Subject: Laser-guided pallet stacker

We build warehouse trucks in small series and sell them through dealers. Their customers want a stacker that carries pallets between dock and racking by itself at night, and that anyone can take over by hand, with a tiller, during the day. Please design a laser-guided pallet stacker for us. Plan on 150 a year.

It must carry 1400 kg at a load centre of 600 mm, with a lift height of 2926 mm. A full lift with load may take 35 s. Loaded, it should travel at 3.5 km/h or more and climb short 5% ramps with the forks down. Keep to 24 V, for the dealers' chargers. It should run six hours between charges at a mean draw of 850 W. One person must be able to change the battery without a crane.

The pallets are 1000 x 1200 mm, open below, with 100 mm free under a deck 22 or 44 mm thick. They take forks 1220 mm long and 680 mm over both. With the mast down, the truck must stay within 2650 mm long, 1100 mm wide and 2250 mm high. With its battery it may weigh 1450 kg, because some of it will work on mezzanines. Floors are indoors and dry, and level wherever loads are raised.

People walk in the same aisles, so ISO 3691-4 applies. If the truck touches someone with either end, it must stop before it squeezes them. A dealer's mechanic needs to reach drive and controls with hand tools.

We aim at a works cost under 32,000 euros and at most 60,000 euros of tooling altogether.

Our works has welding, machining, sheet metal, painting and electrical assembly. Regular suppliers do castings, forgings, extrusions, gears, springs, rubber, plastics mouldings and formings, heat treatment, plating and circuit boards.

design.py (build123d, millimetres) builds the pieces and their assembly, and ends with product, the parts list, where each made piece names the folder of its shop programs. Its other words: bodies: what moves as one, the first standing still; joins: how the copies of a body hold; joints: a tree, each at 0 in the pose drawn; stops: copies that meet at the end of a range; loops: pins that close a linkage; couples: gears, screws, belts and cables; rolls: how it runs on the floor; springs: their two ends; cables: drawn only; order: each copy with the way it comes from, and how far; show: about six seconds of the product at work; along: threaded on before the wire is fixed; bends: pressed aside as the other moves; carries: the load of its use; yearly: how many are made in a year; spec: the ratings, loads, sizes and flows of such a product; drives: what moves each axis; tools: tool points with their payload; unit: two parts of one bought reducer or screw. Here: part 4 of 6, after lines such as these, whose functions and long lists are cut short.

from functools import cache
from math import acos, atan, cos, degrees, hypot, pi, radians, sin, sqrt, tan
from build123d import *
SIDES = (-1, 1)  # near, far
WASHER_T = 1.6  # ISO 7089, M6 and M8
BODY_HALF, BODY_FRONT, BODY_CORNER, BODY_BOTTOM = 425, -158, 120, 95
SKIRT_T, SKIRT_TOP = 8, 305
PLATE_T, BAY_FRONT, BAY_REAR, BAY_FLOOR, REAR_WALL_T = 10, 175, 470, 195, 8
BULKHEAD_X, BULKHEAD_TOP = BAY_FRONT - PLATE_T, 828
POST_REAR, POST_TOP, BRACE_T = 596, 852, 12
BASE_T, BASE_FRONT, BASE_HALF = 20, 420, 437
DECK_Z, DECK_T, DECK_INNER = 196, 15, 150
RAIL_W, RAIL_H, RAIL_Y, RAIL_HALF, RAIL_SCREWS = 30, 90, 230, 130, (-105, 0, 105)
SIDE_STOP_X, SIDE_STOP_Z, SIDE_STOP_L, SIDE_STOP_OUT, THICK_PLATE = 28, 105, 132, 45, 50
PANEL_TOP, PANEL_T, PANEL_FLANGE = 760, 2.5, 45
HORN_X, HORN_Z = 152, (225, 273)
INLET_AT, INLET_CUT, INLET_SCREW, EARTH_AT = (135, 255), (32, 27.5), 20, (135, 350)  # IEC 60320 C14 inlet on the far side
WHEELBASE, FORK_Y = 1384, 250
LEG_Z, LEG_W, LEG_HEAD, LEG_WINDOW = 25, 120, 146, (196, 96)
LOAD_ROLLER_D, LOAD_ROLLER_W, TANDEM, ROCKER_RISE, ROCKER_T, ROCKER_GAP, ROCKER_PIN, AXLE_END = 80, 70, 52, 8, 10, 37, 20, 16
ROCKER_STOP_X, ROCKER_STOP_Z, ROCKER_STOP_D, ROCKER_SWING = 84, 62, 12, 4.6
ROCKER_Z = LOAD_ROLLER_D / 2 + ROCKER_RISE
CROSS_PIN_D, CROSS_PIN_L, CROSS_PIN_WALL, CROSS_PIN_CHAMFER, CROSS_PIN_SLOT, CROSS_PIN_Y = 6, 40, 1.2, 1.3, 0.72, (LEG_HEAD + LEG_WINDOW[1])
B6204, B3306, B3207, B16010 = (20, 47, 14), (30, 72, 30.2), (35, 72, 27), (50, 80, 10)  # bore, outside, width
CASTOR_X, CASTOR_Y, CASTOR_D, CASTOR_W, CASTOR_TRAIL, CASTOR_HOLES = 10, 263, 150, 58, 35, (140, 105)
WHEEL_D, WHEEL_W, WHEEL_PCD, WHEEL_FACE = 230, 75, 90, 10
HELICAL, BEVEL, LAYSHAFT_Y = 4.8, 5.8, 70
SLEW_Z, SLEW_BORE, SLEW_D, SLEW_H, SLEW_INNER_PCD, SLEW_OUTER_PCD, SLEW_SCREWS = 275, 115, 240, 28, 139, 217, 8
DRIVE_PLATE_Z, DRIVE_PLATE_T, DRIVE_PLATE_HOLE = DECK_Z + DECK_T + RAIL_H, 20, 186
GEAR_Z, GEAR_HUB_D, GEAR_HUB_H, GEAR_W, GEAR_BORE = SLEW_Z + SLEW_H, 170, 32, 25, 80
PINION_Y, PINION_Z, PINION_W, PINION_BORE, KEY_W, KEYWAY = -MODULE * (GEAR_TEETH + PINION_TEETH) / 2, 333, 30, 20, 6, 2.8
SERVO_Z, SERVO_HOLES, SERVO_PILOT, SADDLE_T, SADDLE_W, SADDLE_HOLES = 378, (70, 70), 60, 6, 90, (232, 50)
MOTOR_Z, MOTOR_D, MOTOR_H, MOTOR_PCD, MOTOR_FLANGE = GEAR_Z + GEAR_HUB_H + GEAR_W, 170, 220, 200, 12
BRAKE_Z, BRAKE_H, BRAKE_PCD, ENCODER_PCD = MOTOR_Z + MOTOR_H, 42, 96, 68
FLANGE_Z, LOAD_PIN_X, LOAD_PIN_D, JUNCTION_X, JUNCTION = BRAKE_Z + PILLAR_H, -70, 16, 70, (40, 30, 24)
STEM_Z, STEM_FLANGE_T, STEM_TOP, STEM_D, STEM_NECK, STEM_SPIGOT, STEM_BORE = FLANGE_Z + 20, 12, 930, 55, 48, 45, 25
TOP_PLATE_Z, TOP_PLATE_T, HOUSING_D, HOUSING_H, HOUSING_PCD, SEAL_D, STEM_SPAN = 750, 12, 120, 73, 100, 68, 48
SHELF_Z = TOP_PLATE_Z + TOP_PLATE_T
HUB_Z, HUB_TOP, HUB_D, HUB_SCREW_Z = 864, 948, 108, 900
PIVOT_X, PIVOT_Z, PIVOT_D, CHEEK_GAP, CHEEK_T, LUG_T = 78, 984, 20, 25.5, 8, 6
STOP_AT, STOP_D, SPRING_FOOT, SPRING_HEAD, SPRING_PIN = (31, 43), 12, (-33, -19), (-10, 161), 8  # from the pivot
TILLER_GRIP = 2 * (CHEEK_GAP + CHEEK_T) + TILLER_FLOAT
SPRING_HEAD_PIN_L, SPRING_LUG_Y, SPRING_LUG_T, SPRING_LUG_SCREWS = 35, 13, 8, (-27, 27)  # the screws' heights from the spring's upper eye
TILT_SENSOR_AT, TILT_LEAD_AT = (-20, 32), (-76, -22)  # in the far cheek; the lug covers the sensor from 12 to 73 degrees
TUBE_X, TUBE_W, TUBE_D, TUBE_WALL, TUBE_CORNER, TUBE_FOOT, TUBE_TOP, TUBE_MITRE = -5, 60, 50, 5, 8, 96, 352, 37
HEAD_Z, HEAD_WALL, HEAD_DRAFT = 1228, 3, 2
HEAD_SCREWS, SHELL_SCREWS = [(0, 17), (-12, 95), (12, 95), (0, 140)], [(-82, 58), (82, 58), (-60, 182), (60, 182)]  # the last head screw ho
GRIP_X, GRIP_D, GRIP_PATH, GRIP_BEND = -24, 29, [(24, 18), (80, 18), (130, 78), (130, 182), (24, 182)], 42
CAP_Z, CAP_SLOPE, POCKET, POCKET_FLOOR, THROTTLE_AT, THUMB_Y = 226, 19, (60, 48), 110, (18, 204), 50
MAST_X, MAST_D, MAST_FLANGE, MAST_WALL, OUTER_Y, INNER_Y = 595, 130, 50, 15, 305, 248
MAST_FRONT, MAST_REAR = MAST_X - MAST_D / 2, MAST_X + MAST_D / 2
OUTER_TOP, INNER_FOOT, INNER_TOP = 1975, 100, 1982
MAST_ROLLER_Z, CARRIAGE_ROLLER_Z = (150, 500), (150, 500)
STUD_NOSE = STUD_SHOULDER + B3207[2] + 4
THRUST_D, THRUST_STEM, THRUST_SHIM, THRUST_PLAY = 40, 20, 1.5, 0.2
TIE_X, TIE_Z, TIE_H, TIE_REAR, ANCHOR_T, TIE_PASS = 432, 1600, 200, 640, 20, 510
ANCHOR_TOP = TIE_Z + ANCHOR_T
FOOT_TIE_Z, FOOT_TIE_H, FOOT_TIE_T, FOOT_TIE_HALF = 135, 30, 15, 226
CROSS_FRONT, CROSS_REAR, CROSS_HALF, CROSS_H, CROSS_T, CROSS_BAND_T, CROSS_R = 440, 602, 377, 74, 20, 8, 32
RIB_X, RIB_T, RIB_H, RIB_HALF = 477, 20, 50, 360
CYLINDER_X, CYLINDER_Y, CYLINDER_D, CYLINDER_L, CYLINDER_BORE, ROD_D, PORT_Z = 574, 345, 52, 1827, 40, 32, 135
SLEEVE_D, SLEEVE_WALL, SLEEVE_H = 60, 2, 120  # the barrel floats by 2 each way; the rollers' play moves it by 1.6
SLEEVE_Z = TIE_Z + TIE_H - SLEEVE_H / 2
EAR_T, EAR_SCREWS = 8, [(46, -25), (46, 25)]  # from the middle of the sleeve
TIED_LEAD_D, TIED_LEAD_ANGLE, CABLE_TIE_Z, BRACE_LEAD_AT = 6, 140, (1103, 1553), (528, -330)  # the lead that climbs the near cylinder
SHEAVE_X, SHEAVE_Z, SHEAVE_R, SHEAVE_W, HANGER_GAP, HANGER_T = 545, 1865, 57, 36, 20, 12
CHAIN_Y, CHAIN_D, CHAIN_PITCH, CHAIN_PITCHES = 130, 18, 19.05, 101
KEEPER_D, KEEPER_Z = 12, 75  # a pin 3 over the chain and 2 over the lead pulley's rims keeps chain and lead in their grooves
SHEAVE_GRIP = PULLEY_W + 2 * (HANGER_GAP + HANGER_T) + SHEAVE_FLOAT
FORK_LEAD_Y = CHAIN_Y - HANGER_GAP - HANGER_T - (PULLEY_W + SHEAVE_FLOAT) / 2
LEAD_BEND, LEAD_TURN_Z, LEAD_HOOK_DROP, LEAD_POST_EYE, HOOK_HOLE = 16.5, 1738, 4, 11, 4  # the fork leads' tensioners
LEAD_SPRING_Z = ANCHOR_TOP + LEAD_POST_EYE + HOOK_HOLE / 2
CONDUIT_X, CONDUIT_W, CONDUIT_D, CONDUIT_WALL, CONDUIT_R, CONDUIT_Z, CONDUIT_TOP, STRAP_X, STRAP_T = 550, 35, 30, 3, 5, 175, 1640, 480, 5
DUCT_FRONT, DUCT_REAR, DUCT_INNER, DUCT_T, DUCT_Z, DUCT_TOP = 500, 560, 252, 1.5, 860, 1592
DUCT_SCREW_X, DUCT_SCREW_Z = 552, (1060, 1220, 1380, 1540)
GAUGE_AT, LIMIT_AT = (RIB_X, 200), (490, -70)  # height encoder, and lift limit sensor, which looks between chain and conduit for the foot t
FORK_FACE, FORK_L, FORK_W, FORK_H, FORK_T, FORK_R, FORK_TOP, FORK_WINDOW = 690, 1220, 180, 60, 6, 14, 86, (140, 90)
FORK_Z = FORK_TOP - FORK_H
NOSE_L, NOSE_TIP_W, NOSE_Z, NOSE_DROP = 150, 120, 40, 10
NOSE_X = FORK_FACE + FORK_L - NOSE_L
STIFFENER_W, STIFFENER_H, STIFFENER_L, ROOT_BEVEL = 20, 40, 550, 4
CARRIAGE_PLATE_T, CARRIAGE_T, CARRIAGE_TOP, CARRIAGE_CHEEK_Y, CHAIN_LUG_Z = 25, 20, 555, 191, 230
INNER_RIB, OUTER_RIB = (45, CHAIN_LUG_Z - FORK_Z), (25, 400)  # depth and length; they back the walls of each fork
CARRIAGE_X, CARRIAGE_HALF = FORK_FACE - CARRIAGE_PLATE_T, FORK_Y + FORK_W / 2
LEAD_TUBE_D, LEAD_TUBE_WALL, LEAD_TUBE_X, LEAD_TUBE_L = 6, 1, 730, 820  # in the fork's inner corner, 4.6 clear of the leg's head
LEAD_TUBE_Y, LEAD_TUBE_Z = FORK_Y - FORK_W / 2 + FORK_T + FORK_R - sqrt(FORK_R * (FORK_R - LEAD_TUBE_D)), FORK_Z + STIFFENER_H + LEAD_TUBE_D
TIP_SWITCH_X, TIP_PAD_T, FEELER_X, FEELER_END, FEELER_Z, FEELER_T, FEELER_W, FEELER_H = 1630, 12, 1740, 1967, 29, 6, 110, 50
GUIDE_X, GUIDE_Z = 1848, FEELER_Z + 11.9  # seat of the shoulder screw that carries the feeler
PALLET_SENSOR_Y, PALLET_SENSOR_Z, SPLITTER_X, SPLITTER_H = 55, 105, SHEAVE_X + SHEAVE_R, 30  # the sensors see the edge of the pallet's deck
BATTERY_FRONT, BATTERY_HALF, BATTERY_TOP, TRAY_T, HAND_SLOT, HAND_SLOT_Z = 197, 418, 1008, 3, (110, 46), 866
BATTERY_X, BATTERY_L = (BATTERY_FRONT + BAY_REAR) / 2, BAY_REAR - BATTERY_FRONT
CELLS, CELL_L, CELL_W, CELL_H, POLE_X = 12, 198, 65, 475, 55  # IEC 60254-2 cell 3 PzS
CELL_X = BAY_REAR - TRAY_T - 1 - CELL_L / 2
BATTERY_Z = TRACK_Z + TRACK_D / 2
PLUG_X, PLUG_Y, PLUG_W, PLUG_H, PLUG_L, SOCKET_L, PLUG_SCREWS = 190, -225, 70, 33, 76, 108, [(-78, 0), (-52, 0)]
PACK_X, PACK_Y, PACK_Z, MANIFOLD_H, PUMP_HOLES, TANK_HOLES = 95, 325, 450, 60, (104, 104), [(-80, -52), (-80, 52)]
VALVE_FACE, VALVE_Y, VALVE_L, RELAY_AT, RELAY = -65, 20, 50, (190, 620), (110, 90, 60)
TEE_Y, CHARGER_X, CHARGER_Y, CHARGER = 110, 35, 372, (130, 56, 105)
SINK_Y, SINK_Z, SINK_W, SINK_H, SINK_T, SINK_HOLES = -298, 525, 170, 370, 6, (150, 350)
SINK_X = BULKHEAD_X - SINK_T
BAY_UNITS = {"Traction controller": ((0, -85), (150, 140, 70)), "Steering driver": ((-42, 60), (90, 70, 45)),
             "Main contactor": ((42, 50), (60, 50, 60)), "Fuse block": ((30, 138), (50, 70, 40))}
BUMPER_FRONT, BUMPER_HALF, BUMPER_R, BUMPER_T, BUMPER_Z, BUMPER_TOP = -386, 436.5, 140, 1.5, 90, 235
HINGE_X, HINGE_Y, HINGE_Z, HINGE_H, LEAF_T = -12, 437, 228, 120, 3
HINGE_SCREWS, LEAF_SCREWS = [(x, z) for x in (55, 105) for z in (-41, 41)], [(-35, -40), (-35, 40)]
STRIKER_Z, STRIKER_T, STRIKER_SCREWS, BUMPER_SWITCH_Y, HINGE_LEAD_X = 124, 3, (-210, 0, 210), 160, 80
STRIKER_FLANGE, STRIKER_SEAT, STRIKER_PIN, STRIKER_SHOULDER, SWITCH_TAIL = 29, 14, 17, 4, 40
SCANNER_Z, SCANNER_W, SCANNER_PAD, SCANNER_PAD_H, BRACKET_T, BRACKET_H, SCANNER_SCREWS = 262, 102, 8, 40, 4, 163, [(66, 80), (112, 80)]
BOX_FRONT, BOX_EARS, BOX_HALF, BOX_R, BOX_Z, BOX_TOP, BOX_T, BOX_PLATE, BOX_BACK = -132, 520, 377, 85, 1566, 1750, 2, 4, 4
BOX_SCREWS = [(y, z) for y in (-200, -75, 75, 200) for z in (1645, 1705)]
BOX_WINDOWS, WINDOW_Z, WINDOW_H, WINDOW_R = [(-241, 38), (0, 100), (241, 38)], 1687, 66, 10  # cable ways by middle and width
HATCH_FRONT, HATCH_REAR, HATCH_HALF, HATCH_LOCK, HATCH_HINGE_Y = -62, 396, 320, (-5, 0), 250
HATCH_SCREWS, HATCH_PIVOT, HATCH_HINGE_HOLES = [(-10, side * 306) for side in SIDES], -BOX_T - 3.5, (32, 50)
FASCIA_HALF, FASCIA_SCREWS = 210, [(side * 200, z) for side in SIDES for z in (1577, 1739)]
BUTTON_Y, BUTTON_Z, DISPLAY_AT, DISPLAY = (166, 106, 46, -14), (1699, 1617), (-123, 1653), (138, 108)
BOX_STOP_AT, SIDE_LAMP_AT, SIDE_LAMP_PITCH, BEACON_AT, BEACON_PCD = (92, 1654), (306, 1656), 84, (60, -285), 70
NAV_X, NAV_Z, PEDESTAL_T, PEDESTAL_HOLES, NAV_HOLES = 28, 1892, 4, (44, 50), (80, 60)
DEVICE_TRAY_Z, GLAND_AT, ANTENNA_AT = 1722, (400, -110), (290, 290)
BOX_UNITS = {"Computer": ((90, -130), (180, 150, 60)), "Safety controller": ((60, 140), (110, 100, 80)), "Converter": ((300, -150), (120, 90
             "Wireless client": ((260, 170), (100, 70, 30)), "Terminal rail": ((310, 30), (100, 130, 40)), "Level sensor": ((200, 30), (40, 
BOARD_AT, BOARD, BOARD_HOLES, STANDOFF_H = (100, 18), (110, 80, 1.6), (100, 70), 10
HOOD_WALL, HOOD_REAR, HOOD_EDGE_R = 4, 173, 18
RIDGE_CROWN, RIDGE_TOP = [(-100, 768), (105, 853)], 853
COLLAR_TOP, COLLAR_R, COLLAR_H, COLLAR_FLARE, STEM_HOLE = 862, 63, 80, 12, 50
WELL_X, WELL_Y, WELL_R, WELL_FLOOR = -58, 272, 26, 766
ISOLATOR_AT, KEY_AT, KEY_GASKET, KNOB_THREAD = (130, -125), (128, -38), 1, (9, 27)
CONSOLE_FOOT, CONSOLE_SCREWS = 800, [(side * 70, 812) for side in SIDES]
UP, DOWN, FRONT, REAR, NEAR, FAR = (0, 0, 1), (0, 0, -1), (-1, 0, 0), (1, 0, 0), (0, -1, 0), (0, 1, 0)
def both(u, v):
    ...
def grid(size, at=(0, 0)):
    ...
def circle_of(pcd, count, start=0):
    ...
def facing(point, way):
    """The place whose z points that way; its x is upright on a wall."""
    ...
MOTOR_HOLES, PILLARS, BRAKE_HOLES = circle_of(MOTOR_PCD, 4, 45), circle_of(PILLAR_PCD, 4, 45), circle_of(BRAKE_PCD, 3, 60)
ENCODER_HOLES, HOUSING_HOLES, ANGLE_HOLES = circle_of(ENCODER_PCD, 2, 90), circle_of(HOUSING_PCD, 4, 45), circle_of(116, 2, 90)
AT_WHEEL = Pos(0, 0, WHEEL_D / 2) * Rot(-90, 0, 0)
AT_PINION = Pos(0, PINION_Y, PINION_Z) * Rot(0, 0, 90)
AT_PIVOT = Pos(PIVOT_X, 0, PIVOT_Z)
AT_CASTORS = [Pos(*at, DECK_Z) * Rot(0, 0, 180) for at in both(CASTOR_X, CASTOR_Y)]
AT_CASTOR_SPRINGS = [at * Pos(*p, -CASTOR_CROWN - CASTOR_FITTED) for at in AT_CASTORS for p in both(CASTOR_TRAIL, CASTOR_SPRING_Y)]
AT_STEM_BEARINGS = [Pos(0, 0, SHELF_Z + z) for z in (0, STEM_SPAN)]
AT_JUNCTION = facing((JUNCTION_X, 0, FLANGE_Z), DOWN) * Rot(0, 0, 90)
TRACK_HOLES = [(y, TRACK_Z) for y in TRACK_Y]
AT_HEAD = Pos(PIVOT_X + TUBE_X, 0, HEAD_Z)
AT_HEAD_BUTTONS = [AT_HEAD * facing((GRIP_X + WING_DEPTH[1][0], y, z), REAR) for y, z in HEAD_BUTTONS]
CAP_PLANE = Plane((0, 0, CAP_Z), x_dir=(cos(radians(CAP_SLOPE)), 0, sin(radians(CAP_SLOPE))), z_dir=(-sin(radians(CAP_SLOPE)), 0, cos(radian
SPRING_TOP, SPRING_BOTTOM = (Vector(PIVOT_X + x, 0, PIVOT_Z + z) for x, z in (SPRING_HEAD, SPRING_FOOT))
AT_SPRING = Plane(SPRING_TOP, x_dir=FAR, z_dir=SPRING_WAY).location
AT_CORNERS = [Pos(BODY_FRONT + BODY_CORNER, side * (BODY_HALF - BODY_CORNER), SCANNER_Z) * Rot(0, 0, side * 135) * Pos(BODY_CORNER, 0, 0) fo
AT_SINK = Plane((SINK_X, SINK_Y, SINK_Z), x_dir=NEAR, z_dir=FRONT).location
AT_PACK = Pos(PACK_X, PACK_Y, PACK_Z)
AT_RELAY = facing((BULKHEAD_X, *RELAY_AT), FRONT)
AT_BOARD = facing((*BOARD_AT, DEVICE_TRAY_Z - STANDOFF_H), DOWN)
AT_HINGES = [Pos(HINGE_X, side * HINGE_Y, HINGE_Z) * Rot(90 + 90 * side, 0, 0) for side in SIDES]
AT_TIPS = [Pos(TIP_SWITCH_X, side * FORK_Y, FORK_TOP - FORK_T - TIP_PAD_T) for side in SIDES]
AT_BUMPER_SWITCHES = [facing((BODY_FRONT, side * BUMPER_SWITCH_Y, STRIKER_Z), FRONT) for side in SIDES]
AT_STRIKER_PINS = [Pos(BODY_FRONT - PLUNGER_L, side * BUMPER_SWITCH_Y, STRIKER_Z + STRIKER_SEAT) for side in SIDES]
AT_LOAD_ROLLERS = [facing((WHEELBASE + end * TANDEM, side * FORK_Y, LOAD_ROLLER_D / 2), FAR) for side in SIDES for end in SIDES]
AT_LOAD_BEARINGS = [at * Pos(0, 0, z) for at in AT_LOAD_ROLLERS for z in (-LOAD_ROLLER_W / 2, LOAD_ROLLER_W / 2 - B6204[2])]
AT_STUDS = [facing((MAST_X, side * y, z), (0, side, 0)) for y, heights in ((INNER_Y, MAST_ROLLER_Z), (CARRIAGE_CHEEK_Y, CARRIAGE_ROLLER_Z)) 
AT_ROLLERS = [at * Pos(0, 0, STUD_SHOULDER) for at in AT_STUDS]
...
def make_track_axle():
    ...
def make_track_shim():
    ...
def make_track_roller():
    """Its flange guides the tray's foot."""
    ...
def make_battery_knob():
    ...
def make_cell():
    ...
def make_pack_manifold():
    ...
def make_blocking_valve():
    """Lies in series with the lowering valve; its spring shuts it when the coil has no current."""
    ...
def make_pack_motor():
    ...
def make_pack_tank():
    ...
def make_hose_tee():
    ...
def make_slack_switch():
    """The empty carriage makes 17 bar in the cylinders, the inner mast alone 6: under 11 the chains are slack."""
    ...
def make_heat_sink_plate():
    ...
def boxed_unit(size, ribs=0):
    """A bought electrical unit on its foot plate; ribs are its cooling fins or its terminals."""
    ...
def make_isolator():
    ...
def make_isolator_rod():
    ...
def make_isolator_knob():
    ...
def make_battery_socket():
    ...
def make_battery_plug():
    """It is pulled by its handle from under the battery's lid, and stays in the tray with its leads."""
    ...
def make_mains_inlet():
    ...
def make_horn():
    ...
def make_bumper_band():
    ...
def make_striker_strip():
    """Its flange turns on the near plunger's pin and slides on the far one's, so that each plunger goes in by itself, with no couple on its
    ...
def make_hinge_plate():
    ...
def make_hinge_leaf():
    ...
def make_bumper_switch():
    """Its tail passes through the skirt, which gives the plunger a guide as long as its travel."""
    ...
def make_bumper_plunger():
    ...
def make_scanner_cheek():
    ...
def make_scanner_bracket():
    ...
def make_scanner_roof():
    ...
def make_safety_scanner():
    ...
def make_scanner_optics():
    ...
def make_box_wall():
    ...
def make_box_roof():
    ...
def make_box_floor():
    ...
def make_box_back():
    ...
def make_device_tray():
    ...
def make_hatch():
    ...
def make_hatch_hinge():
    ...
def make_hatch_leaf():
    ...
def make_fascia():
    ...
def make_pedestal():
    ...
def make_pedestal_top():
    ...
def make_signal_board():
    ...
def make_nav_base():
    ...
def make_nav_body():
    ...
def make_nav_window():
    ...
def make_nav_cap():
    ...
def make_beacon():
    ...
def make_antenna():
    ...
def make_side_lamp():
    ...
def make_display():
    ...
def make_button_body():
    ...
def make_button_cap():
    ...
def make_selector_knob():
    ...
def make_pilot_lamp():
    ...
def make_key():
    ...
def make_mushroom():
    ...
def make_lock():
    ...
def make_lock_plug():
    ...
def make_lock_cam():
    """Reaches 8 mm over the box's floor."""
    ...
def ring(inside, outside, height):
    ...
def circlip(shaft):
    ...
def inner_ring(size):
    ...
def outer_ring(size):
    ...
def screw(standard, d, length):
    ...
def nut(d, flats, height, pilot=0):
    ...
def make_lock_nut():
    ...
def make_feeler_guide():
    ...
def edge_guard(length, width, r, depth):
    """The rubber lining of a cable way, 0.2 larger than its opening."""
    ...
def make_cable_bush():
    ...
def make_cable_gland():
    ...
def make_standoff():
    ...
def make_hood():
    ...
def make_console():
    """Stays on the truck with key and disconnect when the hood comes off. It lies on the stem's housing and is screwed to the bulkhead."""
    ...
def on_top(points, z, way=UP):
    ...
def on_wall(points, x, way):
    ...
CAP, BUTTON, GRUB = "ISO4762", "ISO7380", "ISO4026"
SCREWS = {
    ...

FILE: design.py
    "Housing screw": (CAP, 6, 80, on_top(HOUSING_HOLES, SHELF_Z + HOUSING_H)),
    "Angle encoder screw": (CAP, 4, 10, on_top(ANGLE_HOLES, TOP_PLATE_Z - 3, DOWN)),
    "Encoder hub screw": (GRUB, 4, 6, [facing((-STEM_D / 2 - 6, 0, TOP_PLATE_Z - 33.5), FRONT)]),
    "Socket screw": (CAP, 6, 45, on_top([(PLUG_X + x, PLUG_Y + y) for x, y in PLUG_SCREWS], SHELF_Z + PLUG_H)),
    "Isolator screw": (CAP, 5, 12, on_top([(ISOLATOR_AT[0], ISOLATOR_AT[1] + side * 42) for side in SIDES], SHELF_Z + 4)),
    "Hub screw": (CAP, 10, 25, [facing((0, 38, HUB_SCREW_Z), FAR)]),
    "Head screw": (BUTTON, 5, 8, [AT_HEAD * at for at in on_wall(HEAD_SCREWS, TUBE_W / 2 + HEAD_WALL, REAR)]),

    "Spring lug screw": (BUTTON, 4, 12, on_wall([(side * SPRING_LUG_Y, SPRING_TOP.Z + z) for side in SIDES for z in SPRING_LUG_SCREWS], PIVOT_X + TUBE_X - TUBE_W / 2, FRONT)),
    "Thumb lever screw": (GRUB, 4, 10, [at * facing((12, 0, 0), REAR) for at in AT_THUMBS]),
    "Shell screw": (CAP, 4, 12, [AT_HEAD * at for at in on_wall(SHELL_SCREWS, GRIP_X - HEAD_WALL, FRONT)]),
    "Pack screw": (CAP, 10, 25, on_wall([(PACK_Y + side * 41, PACK_Z + MANIFOLD_H / 2) for side in SIDES], BAY_FRONT, REAR)),
    "Pump screw": (CAP, 6, 20, [AT_PACK * at for at in on_top(grid(PUMP_HOLES), MANIFOLD_H + 8)]),
    "Tank screw": (CAP, 6, 16, [AT_PACK * at for at in on_top(TANK_HOLES, 6)]),
    "Cylinder screw": (CAP, 12, 35, on_top(both(CYLINDER_X, CYLINDER_Y), BODY_BOTTOM - BASE_T, DOWN)),
    "Tee screw": (CAP, 6, 16, on_wall([(TEE_Y + side * 16, PORT_Z + 22) for side in SIDES], BAY_REAR - 10, FRONT)),
    "Heat sink screw": (CAP, 6, 16, on_wall(grid(SINK_HOLES, (SINK_Y, SINK_Z)), SINK_X, FRONT)),
    "Controller screw": (CAP, 4, 8, [AT_BAY_UNITS[name] * Pos(*p, 3) for name, (_, size) in BAY_UNITS.items() for p in feet(size)]),
    "Relay screw": (CAP, 4, 12, [AT_RELAY * Pos(*p, 3) for p in feet(RELAY)]),
    "Charger screw": (CAP, 4, 12, [AT_CHARGER * Pos(*p, 3) for p in feet(CHARGER)]),
    "Horn screw": (BUTTON, 8, 16, [facing((HORN_X, -BODY_HALF, z), NEAR) for z in HORN_Z]),
    "Track screw": (CAP, 6, 20, on_wall(TRACK_HOLES, BULKHEAD_X, FRONT) + on_wall(TRACK_HOLES, BAY_REAR + REAR_WALL_T, REAR)),
    "Console screw": (BUTTON, 6, 16, on_wall(CONSOLE_SCREWS, BAY_FRONT + HOOD_WALL + WASHER_T, REAR)),
    "Inlet screw": (CAP, 3, 10, [AT_INLET * Pos(side * INLET_SCREW, 0, 3) for side in SIDES]),
    "Earth screw": (CAP, 6, 12, on_top([EARTH_AT], DECK_Z + DECK_T + 1)),
    "Hood side screw": (BUTTON, 6, 12, [at * Pos(0, 0, WASHER_T) for at in AT_HOOD_SCREWS]),
    "Hood top screw": (BUTTON, 8, 16, on_top(both(WELL_X, WELL_Y), WELL_FLOOR + WASHER_T)),
    "Rod screw": (CAP, 12, 40, on_top(both(CYLINDER_X, CYLINDER_Y), INNER_TOP + CROSS_T)),
    "Sleeve screw": (CAP, 8, 16, [facing((CYLINDER_X + x, side * (OUTER_Y + PLATE_T + EAR_T), SLEEVE_Z + z), (0, side, 0)) for side in SIDES for x, z in EAR_SCREWS]),
    "Draw wire screw": (CAP, 5, 10, on_top([GAUGE_AT], INNER_TOP - RIB_H, DOWN)),
    "Duct screw": (BUTTON, 5, 10, [facing((DUCT_SCREW_X, side * (OUTER_Y + DUCT_T), z), (0, side, 0)) for side in SIDES for z in DUCT_SCREW_Z]),
    "Strap screw": (CAP, 6, 16, on_top(both(STRAP_X, 25), ANCHOR_TOP + STRAP_T)),
    "Height encoder screw": (CAP, 5, 12, on_top([(GAUGE_AT[0], GAUGE_AT[1] + side * 34) for side in SIDES], ANCHOR_TOP + 4)),
    "Limit sensor screw": (CAP, 5, 12, on_top([(LIMIT_AT[0], LIMIT_AT[1] + side * 34) for side in SIDES], TIE_Z - 4, DOWN)),
    "Tip switch screw": (CAP, 5, 35, [tip * at for tip in AT_TIPS for at in on_top([(-24, -14), (24, 14)], -26, DOWN)]),
    "Feeler screw": (BUTTON, 4, 12, on_top([(FEELER_X + x, side * FORK_Y) for side in SIDES for x in (-9, 9)], FEELER_Z, DOWN)),
    "Hinge screw": (BUTTON, 8, 12, [at * facing((x, HINGE_Y - BODY_HALF - LEAF_T, z), NEAR) for at in AT_HINGES for x, z in HINGE_SCREWS]),
    "Band screw": (BUTTON, 5, 8, [at * facing((x, HINGE_Y - BUMPER_HALF, z), NEAR) for at in AT_HINGES for x, z in LEAF_SCREWS]),
    "Striker screw": (BUTTON, 6, 16, on_wall([(y, STRIKER_Z) for y in STRIKER_SCREWS], BUMPER_FRONT - WASHER_T, FRONT)),
    "Bumper switch screw": (CAP, 6, 12, [at * Pos(*p, 4) for at in AT_BUMPER_SWITCHES for p in both(0, 32)]),
    "Bracket screw": (BUTTON, 8, 12, [at * facing((SCANNER_PAD + BRACKET_T, side * 32, 20), REAR) for at in AT_CORNERS for side in SIDES]),
    "Scanner screw": (BUTTON, 5, 10, [at * facing((x, side * (SCANNER_W / 2 + BRACKET_T), z), (0, side, 0)) for at in AT_CORNERS for side in SIDES for x, z in SCANNER_SCREWS]),
    "Box screw": (CAP, 8, 16, on_wall(BOX_SCREWS, TIE_X - BOX_BACK, FRONT)),
    "Device screw": (CAP, 4, 8, [AT_BOX_UNITS[name] * Pos(*p, 3) for name, (_, size) in BOX_UNITS.items() for p in feet(size)]),
    "Board screw": (CAP, 3, 6, [AT_BOARD * Pos(*p, BOARD[2]) for p in grid(BOARD_HOLES)]),
    "Fascia screw": (BUTTON, 4, 8, on_wall(FASCIA_SCREWS, BOX_FRONT - BOX_T, FRONT)),
    "Display screw": (BUTTON, 4, 6, on_wall(DISPLAY_SCREWS, BOX_FRONT, REAR)),
    "Side lamp screw": (BUTTON, 4, 20, [at * Pos(side * SIDE_LAMP_PITCH / 2, 0, 12) for at in AT_SIDE_LAMPS for side in SIDES]),
    "Beacon screw": (CAP, 5, 10, [Pos(*BEACON_AT) * at for at in on_top(circle_of(BEACON_PCD, 3), BOX_TOP, DOWN)]),
    "Pedestal screw": (CAP, 4, 8, on_top(grid(PEDESTAL_HOLES, (NAV_X, 0)), BOX_TOP + BOX_PLATE + PEDESTAL_T)),
    "Nav screw": (CAP, 5, 12, on_top(grid(NAV_HOLES, (NAV_X, 0)), NAV_Z - PEDESTAL_T, DOWN)),
    "Hatch screw": (BUTTON, 4, 6, on_top(HATCH_SCREWS, BOX_Z - BOX_T, DOWN)),
    "Hatch hinge screw": (BUTTON, 4, 8, on_top(HATCH_HINGE_SCREWS, BOX_Z - BOX_T - 2, DOWN)),
}


def screws(name):
    *kind, places = SCREWS[name]
    return [place * screw(*kind) for place in places]


def under(*names):
    return [place * Pos(0, 0, -WASHER_T) for name in names for place in SCREWS[name][3]]


def placed(piece, places):
    return [place * piece for place in places]


def pair(piece, x, y, z, turn=(0, 0, 0)):
    """The near copy as it is built, and the far one turned."""
    return [Pos(x, -y, z) * piece, Pos(x, y, z) * Rot(*turn) * piece]


def across_tiller(at, y):
    return facing((PIVOT_X + at[0], y, PIVOT_Z + at[1]), FAR)


if __name__ == "__main__":
    ROUND, OVER = (0, 0, 180), (180, 0, 0)
    cheek_face = CHEEK_GAP + CHEEK_T
    button_body, button_cap, small_nut, cable_bush = make_button_body(), make_button_cap(), nut(4, 9, 3.5, 6), make_cable_bush()
    conduit_bush = edge_guard(CONDUIT_D - 2 * CONDUIT_WALL, CONDUIT_W - 2 * CONDUIT_WALL, CONDUIT_R - CONDUIT_WALL, 12)
    assembly = Compound(children=[
        *pair(make_leg(), WHEELBASE, FORK_Y, LEG_Z),  # Leg
        Pos(MAST_X, 0, BODY_BOTTOM - BASE_T) * make_base_plate(),  # Base plate-1
        *pair(make_side_plate(), BAY_REAR, BODY_HALF - PLATE_T / 2, BODY_BOTTOM),  # Side plate
        Pos(BULKHEAD_X, 0, BODY_BOTTOM) * make_bulkhead(),  # Bulkhead-1
        Pos(BAY_FRONT, 0, BAY_FLOOR - PLATE_T) * make_battery_floor(),  # Battery floor-1
        Pos(BAY_REAR, 0, BODY_BOTTOM) * make_rear_wall(),  # Rear wall-1
        Pos(MAST_X, 0, POST_TOP - BRACE_T) * make_mast_brace(),  # Mast brace-1
        Pos(0, 0, BODY_BOTTOM) * make_skirt(),  # Skirt-1
        *pair(make_deck(), CASTOR_X, -CASTOR_Y, DECK_Z + DECK_T / 2, OVER)[::-1],  # Deck
        *pair(make_drive_rail(), 0, RAIL_Y, DRIVE_PLATE_Z),  # Drive rail
        *pair(make_top_arm(), 0, WELL_Y, TOP_PLATE_Z),  # Top arm
        *placed(make_bulkhead_gusset(), [at * Pos(0, 0, -HOOD_WALL - SKIRT_T / 2) * Rot(180 * (at.position.Y < 0), 0, 0) for at in AT_HOOD_SCREWS[::2]]),  # Bulkhead gusset
        *pair(make_side_stop(), SIDE_STOP_X, -BODY_HALF, SIDE_STOP_Z, ROUND)[::-1],  # Side stop
        *placed(make_scanner_pad(), AT_CORNERS),  # Scanner pad
        *pair(make_side_panel(), BAY_FRONT, BODY_HALF, (SKIRT_TOP + PANEL_TOP) / 2, OVER),  # Side panel
        *placed(make_panel_stud(), on_wall(PANEL_STUDS, BAY_FRONT, REAR)),  # Panel stud
        Pos(0, 0, 0) * make_hood(),  # Hood-1
        Pos(0, 0, 0) * make_console(),  # Console-1
        *placed(make_rocker(), [Pos(WHEELBASE, side * FORK_Y + k * (ROCKER_GAP + ROCKER_T / 2), LOAD_ROLLER_D / 2) * Rot(90, 0, 0) for side in SIDES for k in SIDES]),  # Rocker
        *placed(make_rocker_pin(), [facing((WHEELBASE, side * FORK_Y, ROCKER_Z), FAR) for side in SIDES]),  # Rocker pin
        *placed(make_rocker_cross_pin(), [Pos(WHEELBASE, side * FORK_Y + CROSS_PIN_Y, ROCKER_Z + CROSS_PIN_L / 2) for side in SIDES]),  # Rocker cross pin
        *placed(make_rocker_stop(), [facing((WHEELBASE + end * ROCKER_STOP_X, side * FORK_Y - LEG_HEAD / 2, ROCKER_STOP_Z), FAR) for side in SIDES for end in SIDES]),  # Rocker stop
        *placed(make_roller_axle(), AT_LOAD_ROLLERS),  # Roller axle
        *placed(make_load_roller(), AT_LOAD_ROLLERS),  # Load roller
        *placed(inner_ring(B6204), AT_LOAD_BEARINGS),  # Load bearing inner ring
        *placed(outer_ring(B6204), AT_LOAD_BEARINGS),  # Load bearing outer ring
        *pair(make_castor_shim(), CASTOR_X, CASTOR_Y, DECK_Z),  # Castor shim
        *pair(make_castor_plate(), CASTOR_X, CASTOR_Y, DECK_Z),  # Castor plate
        *placed(make_castor_fork(), AT_CASTORS),  # Castor fork
        *placed(make_castor_arm(), AT_CASTORS),  # Castor arm
        *placed(make_castor_spring(), AT_CASTOR_SPRINGS),  # Castor spring
        *placed(make_castor_wheel(), [facing((CASTOR_X - CASTOR_TRAIL, side * CASTOR_Y, CASTOR_D / 2), FAR) for side in SIDES]),  # Castor wheel
        Pos(0, 0, WHEEL_D / 2) * make_gearbox_case(),  # Gearbox case-1
        Pos(0, 0, WHEEL_D / 2) * make_gearbox_input(),  # Gearbox input-1
        Pos(0, LAYSHAFT_Y, WHEEL_D / 2) * make_gearbox_layshaft(),  # Gearbox layshaft-1
        AT_WHEEL * make_gearbox_output(),  # Gearbox output-1
        AT_WHEEL * make_drive_wheel(),  # Drive wheel-1
        Pos(0, 0, MOTOR_Z) * make_motor_stator(),  # Traction stator-1
        Pos(0, 0, MOTOR_Z) * make_motor_rotor(),  # Traction rotor-1
        Pos(0, 0, BRAKE_Z) * make_brake_body(),  # Brake body-1
        Pos(0, 0, BRAKE_Z) * keyed_disc(82, 6, 14),  # Brake disc-1
        Pos(0, 0, BRAKE_Z + BRAKE_H) * make_motor_encoder(),  # Motor encoder-1
        Pos(0, 0, BRAKE_Z + BRAKE_H) * keyed_disc(40, 6, 16),  # Motor encoder disc-1
        Pos(0, 0, SLEW_Z) * make_slewing_outer_ring(),  # Slewing outer ring-1
        Pos(0, 0, SLEW_Z) * make_slewing_inner_ring(),  # Slewing inner ring-1
        Pos(0, 0, DRIVE_PLATE_Z) * make_drive_plate(),  # Drive plate-1
        Pos(0, 0, GEAR_Z) * make_steering_gear(),  # Steering gear-1
        AT_PINION * make_steering_pinion(),  # Steering pinion-1
        AT_PINION * make_pinion_key(),  # Pinion key-1
        AT_PINION * Pos(0, 0, -2) * ring(6.6, 28, 2),  # Pinion washer-1
        AT_PINION * make_servo_shaft(),  # Steering servo shaft-1
        Pos(0, PINION_Y, SERVO_Z) * make_steering_servo(),  # Steering servo-1
        Pos(0, PINION_Y, DRIVE_PLATE_Z + DRIVE_PLATE_T) * make_servo_saddle(),  # Servo saddle-1
        *placed(make_pillar(), on_top(PILLARS, BRAKE_Z)),  # Pillar
        Pos(0, 0, FLANGE_Z) * make_stem_flange(),  # Stem flange-1
        Pos(LOAD_PIN_X, 0, FLANGE_Z + STEM_FLANGE_T) * make_load_pin(),  # Load pin-1
        AT_JUNCTION * boxed_unit(JUNCTION),  # Tiller junction-1
        Pos(0, 0, STEM_Z) * make_stem_arm(),  # Stem arm-1
        Pos(0, 0, STEM_Z) * make_stem(),  # Stem-1
        Pos(0, 0, TOP_PLATE_Z) * make_top_plate(),  # Top plate-1
        Pos(0, 0, SHELF_Z) * make_stem_housing(),  # Stem housing-1
        *placed(inner_ring(B16010), AT_STEM_BEARINGS),  # Stem bearing inner ring
        *placed(outer_ring(B16010), AT_STEM_BEARINGS),  # Stem bearing outer ring
        Pos(0, 0, SHELF_Z + B16010[2]) * make_stem_spacer(),  # Stem spacer-1
        AT_STEM_BEARINGS[1] * Pos(0, 0, B16010[2]) * circlip(B16010[0]),  # Stem circlip-1
        Pos(0, 0, COLLAR_TOP - HOOD_WALL - 8) * ring(STEM_NECK, SEAL_D, 7),  # Stem seal-1
        Pos(0, 0, TOP_PLATE_Z) * make_angle_encoder(),  # Angle encoder-1
        Pos(0, 0, TOP_PLATE_Z) * make_angle_encoder_hub(),  # Angle encoder hub-1
        Pos(0, 0, HUB_Z) * make_tiller_hub(),  # Tiller hub-1
        Pos(PIVOT_X, -CHEEK_GAP - CHEEK_T / 2, PIVOT_Z) * make_tiller_cheek(),  # Tiller cheek-1
        Pos(PIVOT_X, CHEEK_GAP + CHEEK_T / 2, PIVOT_Z) * make_sensor_cheek(),  # Sensor cheek-1
        across_tiller(TILT_SENSOR_AT, cheek_face) * make_tilt_sensor(),  # Tilt sensor-1
        *pair(make_tiller_lug(), PIVOT_X, (TUBE_D - LUG_T) / 2, PIVOT_Z),  # Tiller lug
        AT_PIVOT * Pos(TUBE_X, 0, TUBE_FOOT) * make_tiller_arm(),  # Tiller arm-1
        across_tiller((0, 0), -TILLER_GRIP / 2) * make_pivot_pin(),  # Pivot pin-1
        across_tiller((0, 0), TILLER_GRIP / 2) * circlip(PIVOT_D),  # Pivot circlip-1
        across_tiller(STOP_AT, -TILLER_GRIP / 2) * make_stop_pin(),  # Stop pin-1
        across_tiller(STOP_AT, TILLER_GRIP / 2) * circlip(STOP_D),  # Stop circlip-1
        across_tiller(SPRING_FOOT, -TILLER_GRIP / 2) * make_spring_foot_pin(),  # Spring foot pin-1
        facing(SPRING_TOP, FAR) * Pos(0, 0, -SPRING_HEAD_PIN_L / 2) * make_spring_head_pin(),  # Spring head pin-1
        *pair(make_spring_lug(), SPRING_TOP.X, SPRING_LUG_Y, SPRING_TOP.Z),  # Spring lug
        across_tiller(SPRING_FOOT, TILLER_GRIP / 2) * circlip(SPRING_PIN),  # Small circlip-1
        AT_SPRING * make_gas_spring_tube(),  # Gas spring tube-1
        AT_SPRING * make_gas_spring_rod(),  # Gas spring rod-1
        AT_HEAD * make_head_front_shell(),  # Head front shell-1
        AT_HEAD * make_head_rear_shell(),  # Head rear shell-1
        AT_HEAD * make_tiller_switch(),  # Tiller switch-1
        *placed(make_head_button(), AT_HEAD_BUTTONS),  # Head button
        *placed(ring(12, 16, 3), [at * Pos(0, 0, -HEAD_WALL - 3) for at in AT_HEAD_BUTTONS]),  # Button nut
        AT_HEAD * CAP_PLANE.location * make_belly_plunger(),  # Belly plunger-1
        AT_HEAD * CAP_PLANE.location * make_belly_button(),  # Belly button-1
        AT_HEAD * Pos(THROTTLE_AT[0], 0, THROTTLE_AT[1]) * make_throttle(),  # Throttle-1
        *placed(make_thumb_lever(), AT_THUMBS),  # Thumb lever
        Pos(MAST_X, -OUTER_Y, BODY_BOTTOM) * make_near_outer_channel(),  # Near outer channel-1
        Pos(MAST_X, OUTER_Y, BODY_BOTTOM) * Rot(*ROUND) * make_far_outer_channel(),  # Far outer channel-1
        Pos(TIE_X, 0, TIE_Z) * make_top_tie(),  # Top tie-1
        Pos(TIE_X, 0, TIE_Z) * make_anchor_plate(),  # Anchor plate-1
        *pair(make_cylinder_sleeve(), CYLINDER_X, CYLINDER_Y, SLEEVE_Z - SLEEVE_H / 2),  # Cylinder sleeve
        *pair(make_sleeve_ear(), CYLINDER_X, OUTER_Y + PLATE_T + EAR_T / 2, SLEEVE_Z),  # Sleeve ear
        *pair(make_conduit(), CONDUIT_X, CONDUIT_W / 2, CONDUIT_Z),  # Conduit
        Pos(CONDUIT_X + CONDUIT_D / 2, 0, BODY_BOTTOM) * make_conduit_foot(),  # Conduit foot-1
        Pos(CONDUIT_X, 0, ANCHOR_TOP) * make_conduit_strap(),  # Conduit strap-1
        Pos(DUCT_FRONT, -OUTER_Y, DUCT_Z) * make_near_duct(),  # Near duct-1
        Pos(DUCT_FRONT, OUTER_Y, DUCT_Z) * make_far_duct(),  # Far duct-1
        *pair(make_cylinder_barrel(), CYLINDER_X, CYLINDER_Y, BODY_BOTTOM),  # Cylinder barrel
        *pair(make_cylinder_rod(), CYLINDER_X, CYLINDER_Y, BODY_BOTTOM),  # Cylinder rod
        *placed(make_burst_valve(), [facing((CYLINDER_X - CYLINDER_D / 2, side * CYLINDER_Y, PORT_Z), FRONT) for side in SIDES]),  # Burst valve
        *placed(make_cable_tie(), [Pos(CYLINDER_X, -CYLINDER_Y, z) * Rot(0, 0, TIED_LEAD_ANGLE) for z in CABLE_TIE_Z]),  # Cable tie
        *pair(make_inner_channel(), MAST_X, INNER_Y, INNER_FOOT, ROUND),  # Inner channel
        Pos(MAST_FRONT - FOOT_TIE_T / 2, 0, FOOT_TIE_Z + FOOT_TIE_H / 2) * make_foot_tie(),  # Foot tie-1
        Pos(MAST_X, 0, INNER_TOP) * make_crosshead_plate(),  # Crosshead plate-1
        Pos(MAST_X, 0, INNER_TOP + CROSS_T) * make_crosshead_band(),  # Crosshead band-1
        Pos(RIB_X, 0, INNER_TOP - RIB_H / 2) * make_crosshead_rib(),  # Crosshead rib-1
        *placed(make_sheave_hanger(), [Pos(SHEAVE_X, side * CHAIN_Y + k * (HANGER_GAP + HANGER_T / 2), SHEAVE_Z) for side in SIDES for k in SIDES]),  # Sheave hanger
        *placed(make_sheave(), AT_SHEAVES),  # Sheave
        *placed(inner_ring(B3306), AT_SHEAVE_BEARINGS),  # Sheave bearing inner ring
        *placed(outer_ring(B3306), AT_SHEAVE_BEARINGS),  # Sheave bearing outer ring
        *placed(make_sheave_spacer(), [at * Rot(turn, 0, 0) * Pos(0, 0, B3306[2] / 2) for at in AT_SHEAVES for turn in (180, 0)]),  # Sheave spacer
        *placed(make_sheave_pin(), AT_SHEAVE_PINS),  # Sheave pin
        *placed(circlip(B3306[0]), [at * Pos(0, 0, SHEAVE_GRIP) for at in AT_SHEAVE_PINS]),  # Sheave circlip

        *placed(make_chain_keeper(), [at * Pos(KEEPER_Z, 0, 0) for at in AT_SHEAVE_PINS]),  # Chain keeper
        *placed(circlip(KEEPER_D), [at * Pos(KEEPER_Z, 0, SHEAVE_GRIP) for at in AT_SHEAVE_PINS]),  # Keeper circlip
        *placed(make_lead_pulley(), AT_PULLEYS),  # Lead pulley
        *pair(make_lead_post(), SHEAVE_X - SHEAVE_R, FORK_LEAD_Y, ANCHOR_TOP),  # Lead post
        *pair(make_lead_spring(), SHEAVE_X - SHEAVE_R, FORK_LEAD_Y, LEAD_SPRING_Z),  # Lead spring
        *pair(make_lead_grip(), SHEAVE_X - SHEAVE_R, FORK_LEAD_Y, LEAD_TURN_Z, ROUND),  # Lead grip
        *placed(make_roller_stud(), AT_STUDS),  # Roller stud
        *placed(make_guide_roller(), AT_ROLLERS),  # Guide roller
        *placed(inner_ring(B3207), AT_ROLLERS),  # Guide bearing inner ring
        *placed(outer_ring(B3207), AT_ROLLERS),  # Guide bearing outer ring
        *placed(circlip(B3207[0]), [at * Pos(0, 0, B3207[2]) for at in AT_ROLLERS]),  # Guide circlip
        *placed(ring(THRUST_STEM + 0.2, 28, THRUST_SHIM), [at * Pos(0, 0, STUD_NOSE) for at in AT_STUDS]),  # Thrust shim
        *placed(make_thrust_plug(), [at * Pos(0, 0, STUD_NOSE + THRUST_SHIM) for at in AT_STUDS]),  # Thrust plug
        *placed(make_chain_anchor(), AT_ANCHORS),  # Chain anchor
        *placed(nut(16, 24, 14.8), [at * Rot(turn, 0, 0) * Pos(0, 0, z) for at in AT_ANCHORS for turn, z in ((0, 0), (180, ANCHOR_T))]),  # Anchor nut
        Pos(*GAUGE_AT, ANCHOR_TOP) * make_height_encoder(),  # Height encoder-1
        facing((*LIMIT_AT, TIE_Z), DOWN) * make_limit_sensor(),  # Limit sensor-1
        Pos(CARRIAGE_X, 0, FORK_Z) * make_carriage_plate(),  # Carriage plate-1
        *pair(make_carriage_cheek(), MAST_X, CARRIAGE_CHEEK_Y - CARRIAGE_T / 2, CARRIAGE_ROLLER_Z[0]),  # Carriage cheek
        *pair(make_chain_lug(), SHEAVE_X + SHEAVE_R, -CHAIN_Y, CHAIN_LUG_Z + ANCHOR_T / 2, OVER)[::-1],  # Chain lug
        *pair(make_fork(), FORK_FACE, FORK_Y, FORK_Z),  # Fork
        *pair(make_fork_nose(), NOSE_X, FORK_Y, NOSE_Z),  # Fork nose
        *placed(make_fork_stiffener(), [Pos(FORK_FACE + STIFFENER_L / 2, side * FORK_Y + k * ((FORK_W - STIFFENER_W) / 2 - FORK_T), FORK_Z + STIFFENER_H / 2) for side in SIDES for k in SIDES]),  # Fork stiffener
        *placed(make_lead_tube(), on_wall([(side * LEAD_TUBE_Y, LEAD_TUBE_Z) for side in SIDES], LEAD_TUBE_X, REAR)),  # Lead tube
        *pair(make_fork_heel(), CARRIAGE_X, CARRIAGE_HALF + CARRIAGE_T / 2, FORK_Z),  # Fork heel
        *pair(make_fork_gusset(), FORK_FACE, FORK_Y - (FORK_W + CARRIAGE_T) / 2, FORK_Z),  # Fork gusset
        *pair(make_inner_carriage_rib(), CARRIAGE_X - INNER_RIB[0] / 2, CARRIAGE_CHEEK_Y - 1.5 * CARRIAGE_T, FORK_Z),  # Inner carriage rib
        *pair(make_outer_carriage_rib(), CARRIAGE_X - OUTER_RIB[0] / 2, CARRIAGE_HALF - CARRIAGE_T / 2, FORK_Z),  # Outer carriage rib
        *placed(make_tip_pad(), AT_TIPS),  # Tip pad
        *placed(make_tip_switch(), AT_TIPS),  # Tip switch
        *placed(make_tip_plunger(), AT_TIPS),  # Tip plunger
        *pair(make_tip_feeler(), FEELER_X, FORK_Y, FEELER_Z),  # Tip feeler
        *pair(make_feeler_buffer(), FEELER_END, FORK_Y, FEELER_Z + FEELER_H),  # Feeler buffer
        *placed(make_feeler_guide(), on_top(both(GUIDE_X, FORK_Y), GUIDE_Z, DOWN)),  # Feeler guide
        *placed(make_pallet_sensor(), on_wall([(side * PALLET_SENSOR_Y, PALLET_SENSOR_Z) for side in SIDES], CARRIAGE_X, FRONT)),  # Pallet sensor
        *pair(make_lead_splitter(), SPLITTER_X, FORK_LEAD_Y, CHAIN_LUG_Z),  # Lead splitter
        *pair(make_battery_wall(), BATTERY_X, 0, BATTERY_Z, ROUND),  # Battery wall
        Pos(BATTERY_X, 0, BATTERY_Z) * make_battery_bottom(),  # Battery bottom-1
        Pos(CELL_X, 0, BATTERY_Z + TRAY_T) * make_battery_partition(),  # Battery partition-1
        Pos(BATTERY_X, 0, BATTERY_TOP) * make_battery_lid(),  # Battery lid-1
        *placed(make_cell(), [Pos(CELL_X, (k - (CELLS - 1) / 2) * CELL_W, BATTERY_Z + TRAY_T) for k in range(CELLS)]),  # Cell
        *placed(make_battery_knob(), on_wall(CLAMP_SCREWS, BAY_REAR - TRAY_T, FRONT)),  # Battery knob
        *placed(make_track_axle(), on_wall(TRACK_HOLES, BAY_FRONT, REAR)),  # Track axle
        *placed(make_track_roller(), on_wall(TRACK_HOLES, BAY_FRONT, REAR)),  # Track roller
        *placed(make_track_shim(), on_wall(TRACK_HOLES, BAY_REAR, FRONT)),  # Track shim
        Pos(PLUG_X, PLUG_Y, SHELF_Z) * make_battery_socket(),  # Battery socket-1
        Pos(PLUG_X, PLUG_Y, SHELF_Z) * make_battery_plug(),  # Battery plug-1
        AT_PACK * make_pack_manifold(),  # Pack manifold-1
        AT_PACK * facing((VALVE_FACE, -VALVE_Y, MANIFOLD_H / 2), FRONT) * make_blocking_valve(),  # Blocking valve-1
        AT_PACK * make_pack_motor(),  # Pack motor-1
        AT_PACK * make_pack_tank(),  # Pack tank-1
        facing((BAY_REAR, TEE_Y, PORT_Z), FRONT) * make_hose_tee(),  # Hose tee-1
        facing((BAY_REAR, TEE_Y, PORT_Z), FRONT) * make_slack_switch(),  # Slack switch-1
        AT_SINK * make_heat_sink_plate(),  # Heat sink plate-1
        AT_BAY_UNITS["Traction controller"] * boxed_unit(BAY_UNITS["Traction controller"][1], 5),  # Traction controller-1
        AT_BAY_UNITS["Steering driver"] * boxed_unit(BAY_UNITS["Steering driver"][1], 6),  # Steering driver-1
        AT_BAY_UNITS["Main contactor"] * boxed_unit(BAY_UNITS["Main contactor"][1]),  # Main contactor-1
        AT_BAY_UNITS["Fuse block"] * boxed_unit(BAY_UNITS["Fuse block"][1], 3),  # Fuse block-1
        AT_RELAY * boxed_unit(RELAY, 4),  # Safety relay-1
        AT_CHARGER * boxed_unit(CHARGER, 5),  # Charger-1
        AT_INLET * make_mains_inlet(),  # Mains inlet-1
        Pos(*EARTH_AT, DECK_Z + DECK_T) * ring(6.4, 14, 1),  # Earth lug-1
        facing((HORN_X, SKIRT_T - BODY_HALF, HORN_Z[0]), FAR) * make_horn(),  # Horn-1
        Pos(*ISOLATOR_AT, SHELF_Z) * make_isolator(),  # Isolator-1
        Pos(*ISOLATOR_AT, SHELF_Z) * make_isolator_rod(),  # Isolator rod-1
        Pos(*ISOLATOR_AT, RIDGE_TOP) * make_isolator_knob(),  # Isolator knob-1
        Pos(0, 0, BUMPER_Z) * make_bumper_band(),  # Bumper band-1
        Pos(BUMPER_FRONT + BUMPER_T, 0, STRIKER_Z) * make_striker_strip(),  # Striker strip-1
        *placed(shoulder_screw(STRIKER_SHOULDER), AT_STRIKER_PINS),  # Striker pin
        *placed(make_lock_nut(), on_wall([(y, STRIKER_Z) for y in STRIKER_SCREWS], BUMPER_FRONT + BUMPER_T + STRIKER_T, REAR)),  # Striker nut
        *placed(make_hinge_plate(), AT_HINGES),  # Hinge plate
        *placed(make_hinge_leaf(), AT_HINGES),  # Hinge leaf
        *placed(make_bumper_switch(), AT_BUMPER_SWITCHES),  # Bumper switch
        *placed(make_bumper_plunger(), AT_BUMPER_SWITCHES),  # Bumper plunger
        *placed(make_scanner_bracket(), AT_CORNERS),  # Scanner bracket
        *placed(make_scanner_cheek(), [at * Pos(0, -SCANNER_W / 2, 0) for at in AT_CORNERS]),  # Scanner cheek
        *placed(make_scanner_roof(), [at * Pos(0, 0, BRACKET_H) for at in AT_CORNERS]),  # Scanner roof
        *placed(make_safety_scanner(), AT_CORNERS),  # Safety scanner
        *placed(make_scanner_optics(), [at * Pos(98, 0, 98) for at in AT_CORNERS]),  # Safety scanner optics
        Pos(0, 0, BOX_Z) * make_box_wall(),  # Box wall-1
        Pos(0, 0, BOX_TOP) * make_box_roof(),  # Box roof-1
        Pos(0, 0, BOX_Z) * make_box_floor(),  # Box floor-1
        Pos(TIE_X - BOX_BACK, 0, BOX_Z) * make_box_back(),  # Box back-1
        Pos(0, 0, DEVICE_TRAY_Z) * make_device_tray(),  # Device tray-1
        Pos(0, 0, BOX_Z) * make_hatch(),  # Hatch-1
        *pair(make_hatch_hinge(), HATCH_REAR, HATCH_HINGE_Y, BOX_Z),  # Hatch hinge
        *pair(make_hatch_leaf(), HATCH_REAR, HATCH_HINGE_Y, BOX_Z),  # Hatch leaf
        AT_HATCH_LOCK * make_lock(),  # Lock-1
        AT_HATCH_LOCK * make_lock_plug(),  # Lock plug-1
        AT_HATCH_LOCK * make_lock_cam(),  # Lock cam-1
        *placed(small_nut, [*on_top(HATCH_HINGE_SCREWS[:4], BOX_Z), *on_wall(FASCIA_SCREWS, BOX_FRONT + BOX_T, REAR)]),  # Small weld nut
        *placed(small_nut, [at * Pos(side * SIDE_LAMP_PITCH / 2, 0, -BOX_T) * Rot(*OVER) for at in AT_SIDE_LAMPS for side in SIDES]),  # Small weld nut
        Pos(BOX_FRONT, 0, BOX_Z) * make_fascia(),  # Fascia-1
        facing((BOX_FRONT - BOX_T, *DISPLAY_AT), FRONT) * make_display(),  # Display-1
        *placed(button_body, [AT_FASCIA[0], AT_KEY]),  # Key switch
        *placed(make_key(), [AT_FASCIA[0], AT_KEY]),  # Switch key
        *placed(make_pilot_lamp(), AT_FASCIA[1:4]),  # Pilot lamp
        AT_FASCIA[4] * button_body,  # Start button-1
        AT_FASCIA[5] * button_body,  # Halt button-1
        AT_FASCIA[6] * button_body,  # Mode switch-1
        AT_FASCIA[7] * button_body,  # Reset button-1
        AT_FASCIA[4] * button_cap,  # Start cap-1
        AT_FASCIA[5] * button_cap,  # Halt cap-1
        AT_FASCIA[6] * make_selector_knob(),  # Mode knob-1
        AT_FASCIA[7] * button_cap,  # Reset cap-1
        *placed(button_body, AT_BOX_STOPS),  # Emergency stop body
        *placed(make_mushroom(), AT_BOX_STOPS),  # Emergency stop head
        *placed(ring(22, 29, 6), [at * Pos(0, 0, -BOX_T - 6) for at in (*AT_FASCIA, *AT_BOX_STOPS, AT_HATCH_LOCK)]),  # Panel nut
        *placed(ring(22, 29, 6), [Pos(*KEY_AT, RIDGE_TOP - HOOD_WALL - 6)]),  # Panel nut
        Pos(*KEY_AT, RIDGE_TOP) * ring(22, 29, KEY_GASKET),  # Key gasket-1
        *placed(make_side_lamp(), AT_SIDE_LAMPS),  # Side lamp
        Pos(*BEACON_AT, BOX_TOP + BOX_PLATE) * make_beacon(),  # Beacon-1
        Pos(*ANTENNA_AT, BOX_TOP + BOX_PLATE) * make_antenna(),  # Antenna-1
        *pair(make_pedestal(), NAV_X, 0, BOX_TOP + BOX_PLATE, ROUND),  # Pedestal
        Pos(NAV_X, 0, NAV_Z) * make_pedestal_top(),  # Pedestal top-1
        Pos(NAV_X, 0, NAV_Z) * make_nav_base(),  # Nav scanner base-1
        Pos(NAV_X, 0, NAV_Z) * make_nav_body(),  # Nav scanner body-1
        Pos(NAV_X, 0, NAV_Z) * make_nav_window(),  # Nav scanner window-1
        Pos(NAV_X, 0, NAV_Z) * make_nav_cap(),  # Nav scanner cap-1
        AT_BOX_UNITS["Computer"] * boxed_unit(BOX_UNITS["Computer"][1], 12),  # Computer-1
        AT_BOX_UNITS["Safety controller"] * boxed_unit(BOX_UNITS["Safety controller"][1], 4),  # Safety controller-1
        AT_BOX_UNITS["Converter"] * boxed_unit(BOX_UNITS["Converter"][1], 8),  # Converter-1
        AT_BOX_UNITS["Wireless client"] * boxed_unit(BOX_UNITS["Wireless client"][1]),  # Wireless client-1
        AT_BOX_UNITS["Terminal rail"] * boxed_unit(BOX_UNITS["Terminal rail"][1], 16),  # Terminal rail-1
        AT_BOX_UNITS["Level sensor"] * boxed_unit(BOX_UNITS["Level sensor"][1]),  # Level sensor-1
        AT_BOARD * make_signal_board(),  # Signal board-1
        *placed(make_standoff(), [AT_BOARD * Pos(*p) for p in grid(BOARD_HOLES)]),  # Standoff
        *placed(cable_bush, [AT_CORNERS[1] * facing((SCANNER_PAD + BRACKET_T, 0, 20), REAR), facing((TIE_X, LIMIT_AT[1], TIE_Z - 18), REAR), across_tiller(TILT_LEAD_AT, cheek_face)]),  # Cable bush
        Pos(*BRACE_LEAD_AT, POST_TOP) * cable_bush,  # Cable bush-4
        AT_CORNERS[0] * facing((SCANNER_PAD + BRACKET_T, 0, 20), REAR) * cable_bush,  # Cable bush-5
        Pos(*GLAND_AT, BOX_TOP + BOX_PLATE) * make_cable_gland(),  # Cable gland-1
        *placed(conduit_bush, [at for z, way in ((CONDUIT_Z, DOWN), (CONDUIT_TOP, UP)) for at in on_top(both(CONDUIT_X, CONDUIT_W / 2), z, way)]),  # Conduit bush
        *placed(edge_guard(WINDOW_H, BOX_WINDOWS[0][1], WINDOW_R, BOX_BACK + PLATE_T), on_wall([(y, WINDOW_Z) for y, _ in BOX_WINDOWS if y], TIE_X - BOX_BACK, FRONT)),  # Narrow grommet
        facing((TIE_X - BOX_BACK, 0, WINDOW_Z), FRONT) * edge_guard(WINDOW_H, BOX_WINDOWS[1][1], WINDOW_R, BOX_BACK + PLATE_T),  # Wide grommet-1
        *placed(ring(6.4, 12, WASHER_T), under("Hood side screw", "Striker screw")),  # Small washer
        *placed(ring(6.4, 12, WASHER_T), under("Console screw")),  # Console washer
        *placed(ring(8.4, 16, WASHER_T), under("Hood top screw")),  # Large washer
        *screws("Castor screw"),  # Castor screw
        *screws("Wheel screw"),  # Wheel screw
        *screws("Slewing screw"),  # Slewing screw
        *screws("Gear screw"),  # Gear screw
        *screws("Steering dog"),  # Steering dog
        *screws("Steering stop"),  # Steering stop
        *screws("Motor screw"),  # Motor screw
        *screws("Brake screw"),  # Brake screw
        *screws("Motor encoder screw"),  # Motor encoder screw
        *screws("Stem screw"),  # Stem screw
        *screws("Junction screw"),  # Junction screw
        *screws("Pinion screw"),  # Pinion screw
        *screws("Servo screw"),  # Servo screw
        *screws("Saddle screw"),  # Saddle screw
        *screws("Drive plate screw"),  # Drive plate screw
        *screws("Top plate screw"),  # Top plate screw
        *screws("Housing screw"),  # Housing screw
        *screws("Angle encoder screw"),  # Angle encoder screw
        *screws("Encoder hub screw"),  # Encoder hub screw
        *screws("Socket screw"),  # Socket screw
        *screws("Isolator screw"),  # Isolator screw
        *screws("Hub screw"),  # Hub screw
        *screws("Head screw"),  # Head screw
        *screws("Spring lug screw"),  # Spring lug screw
        *screws("Thumb lever screw"),  # Thumb lever screw
        *screws("Shell screw"),  # Shell screw
        *screws("Pack screw"),  # Pack screw
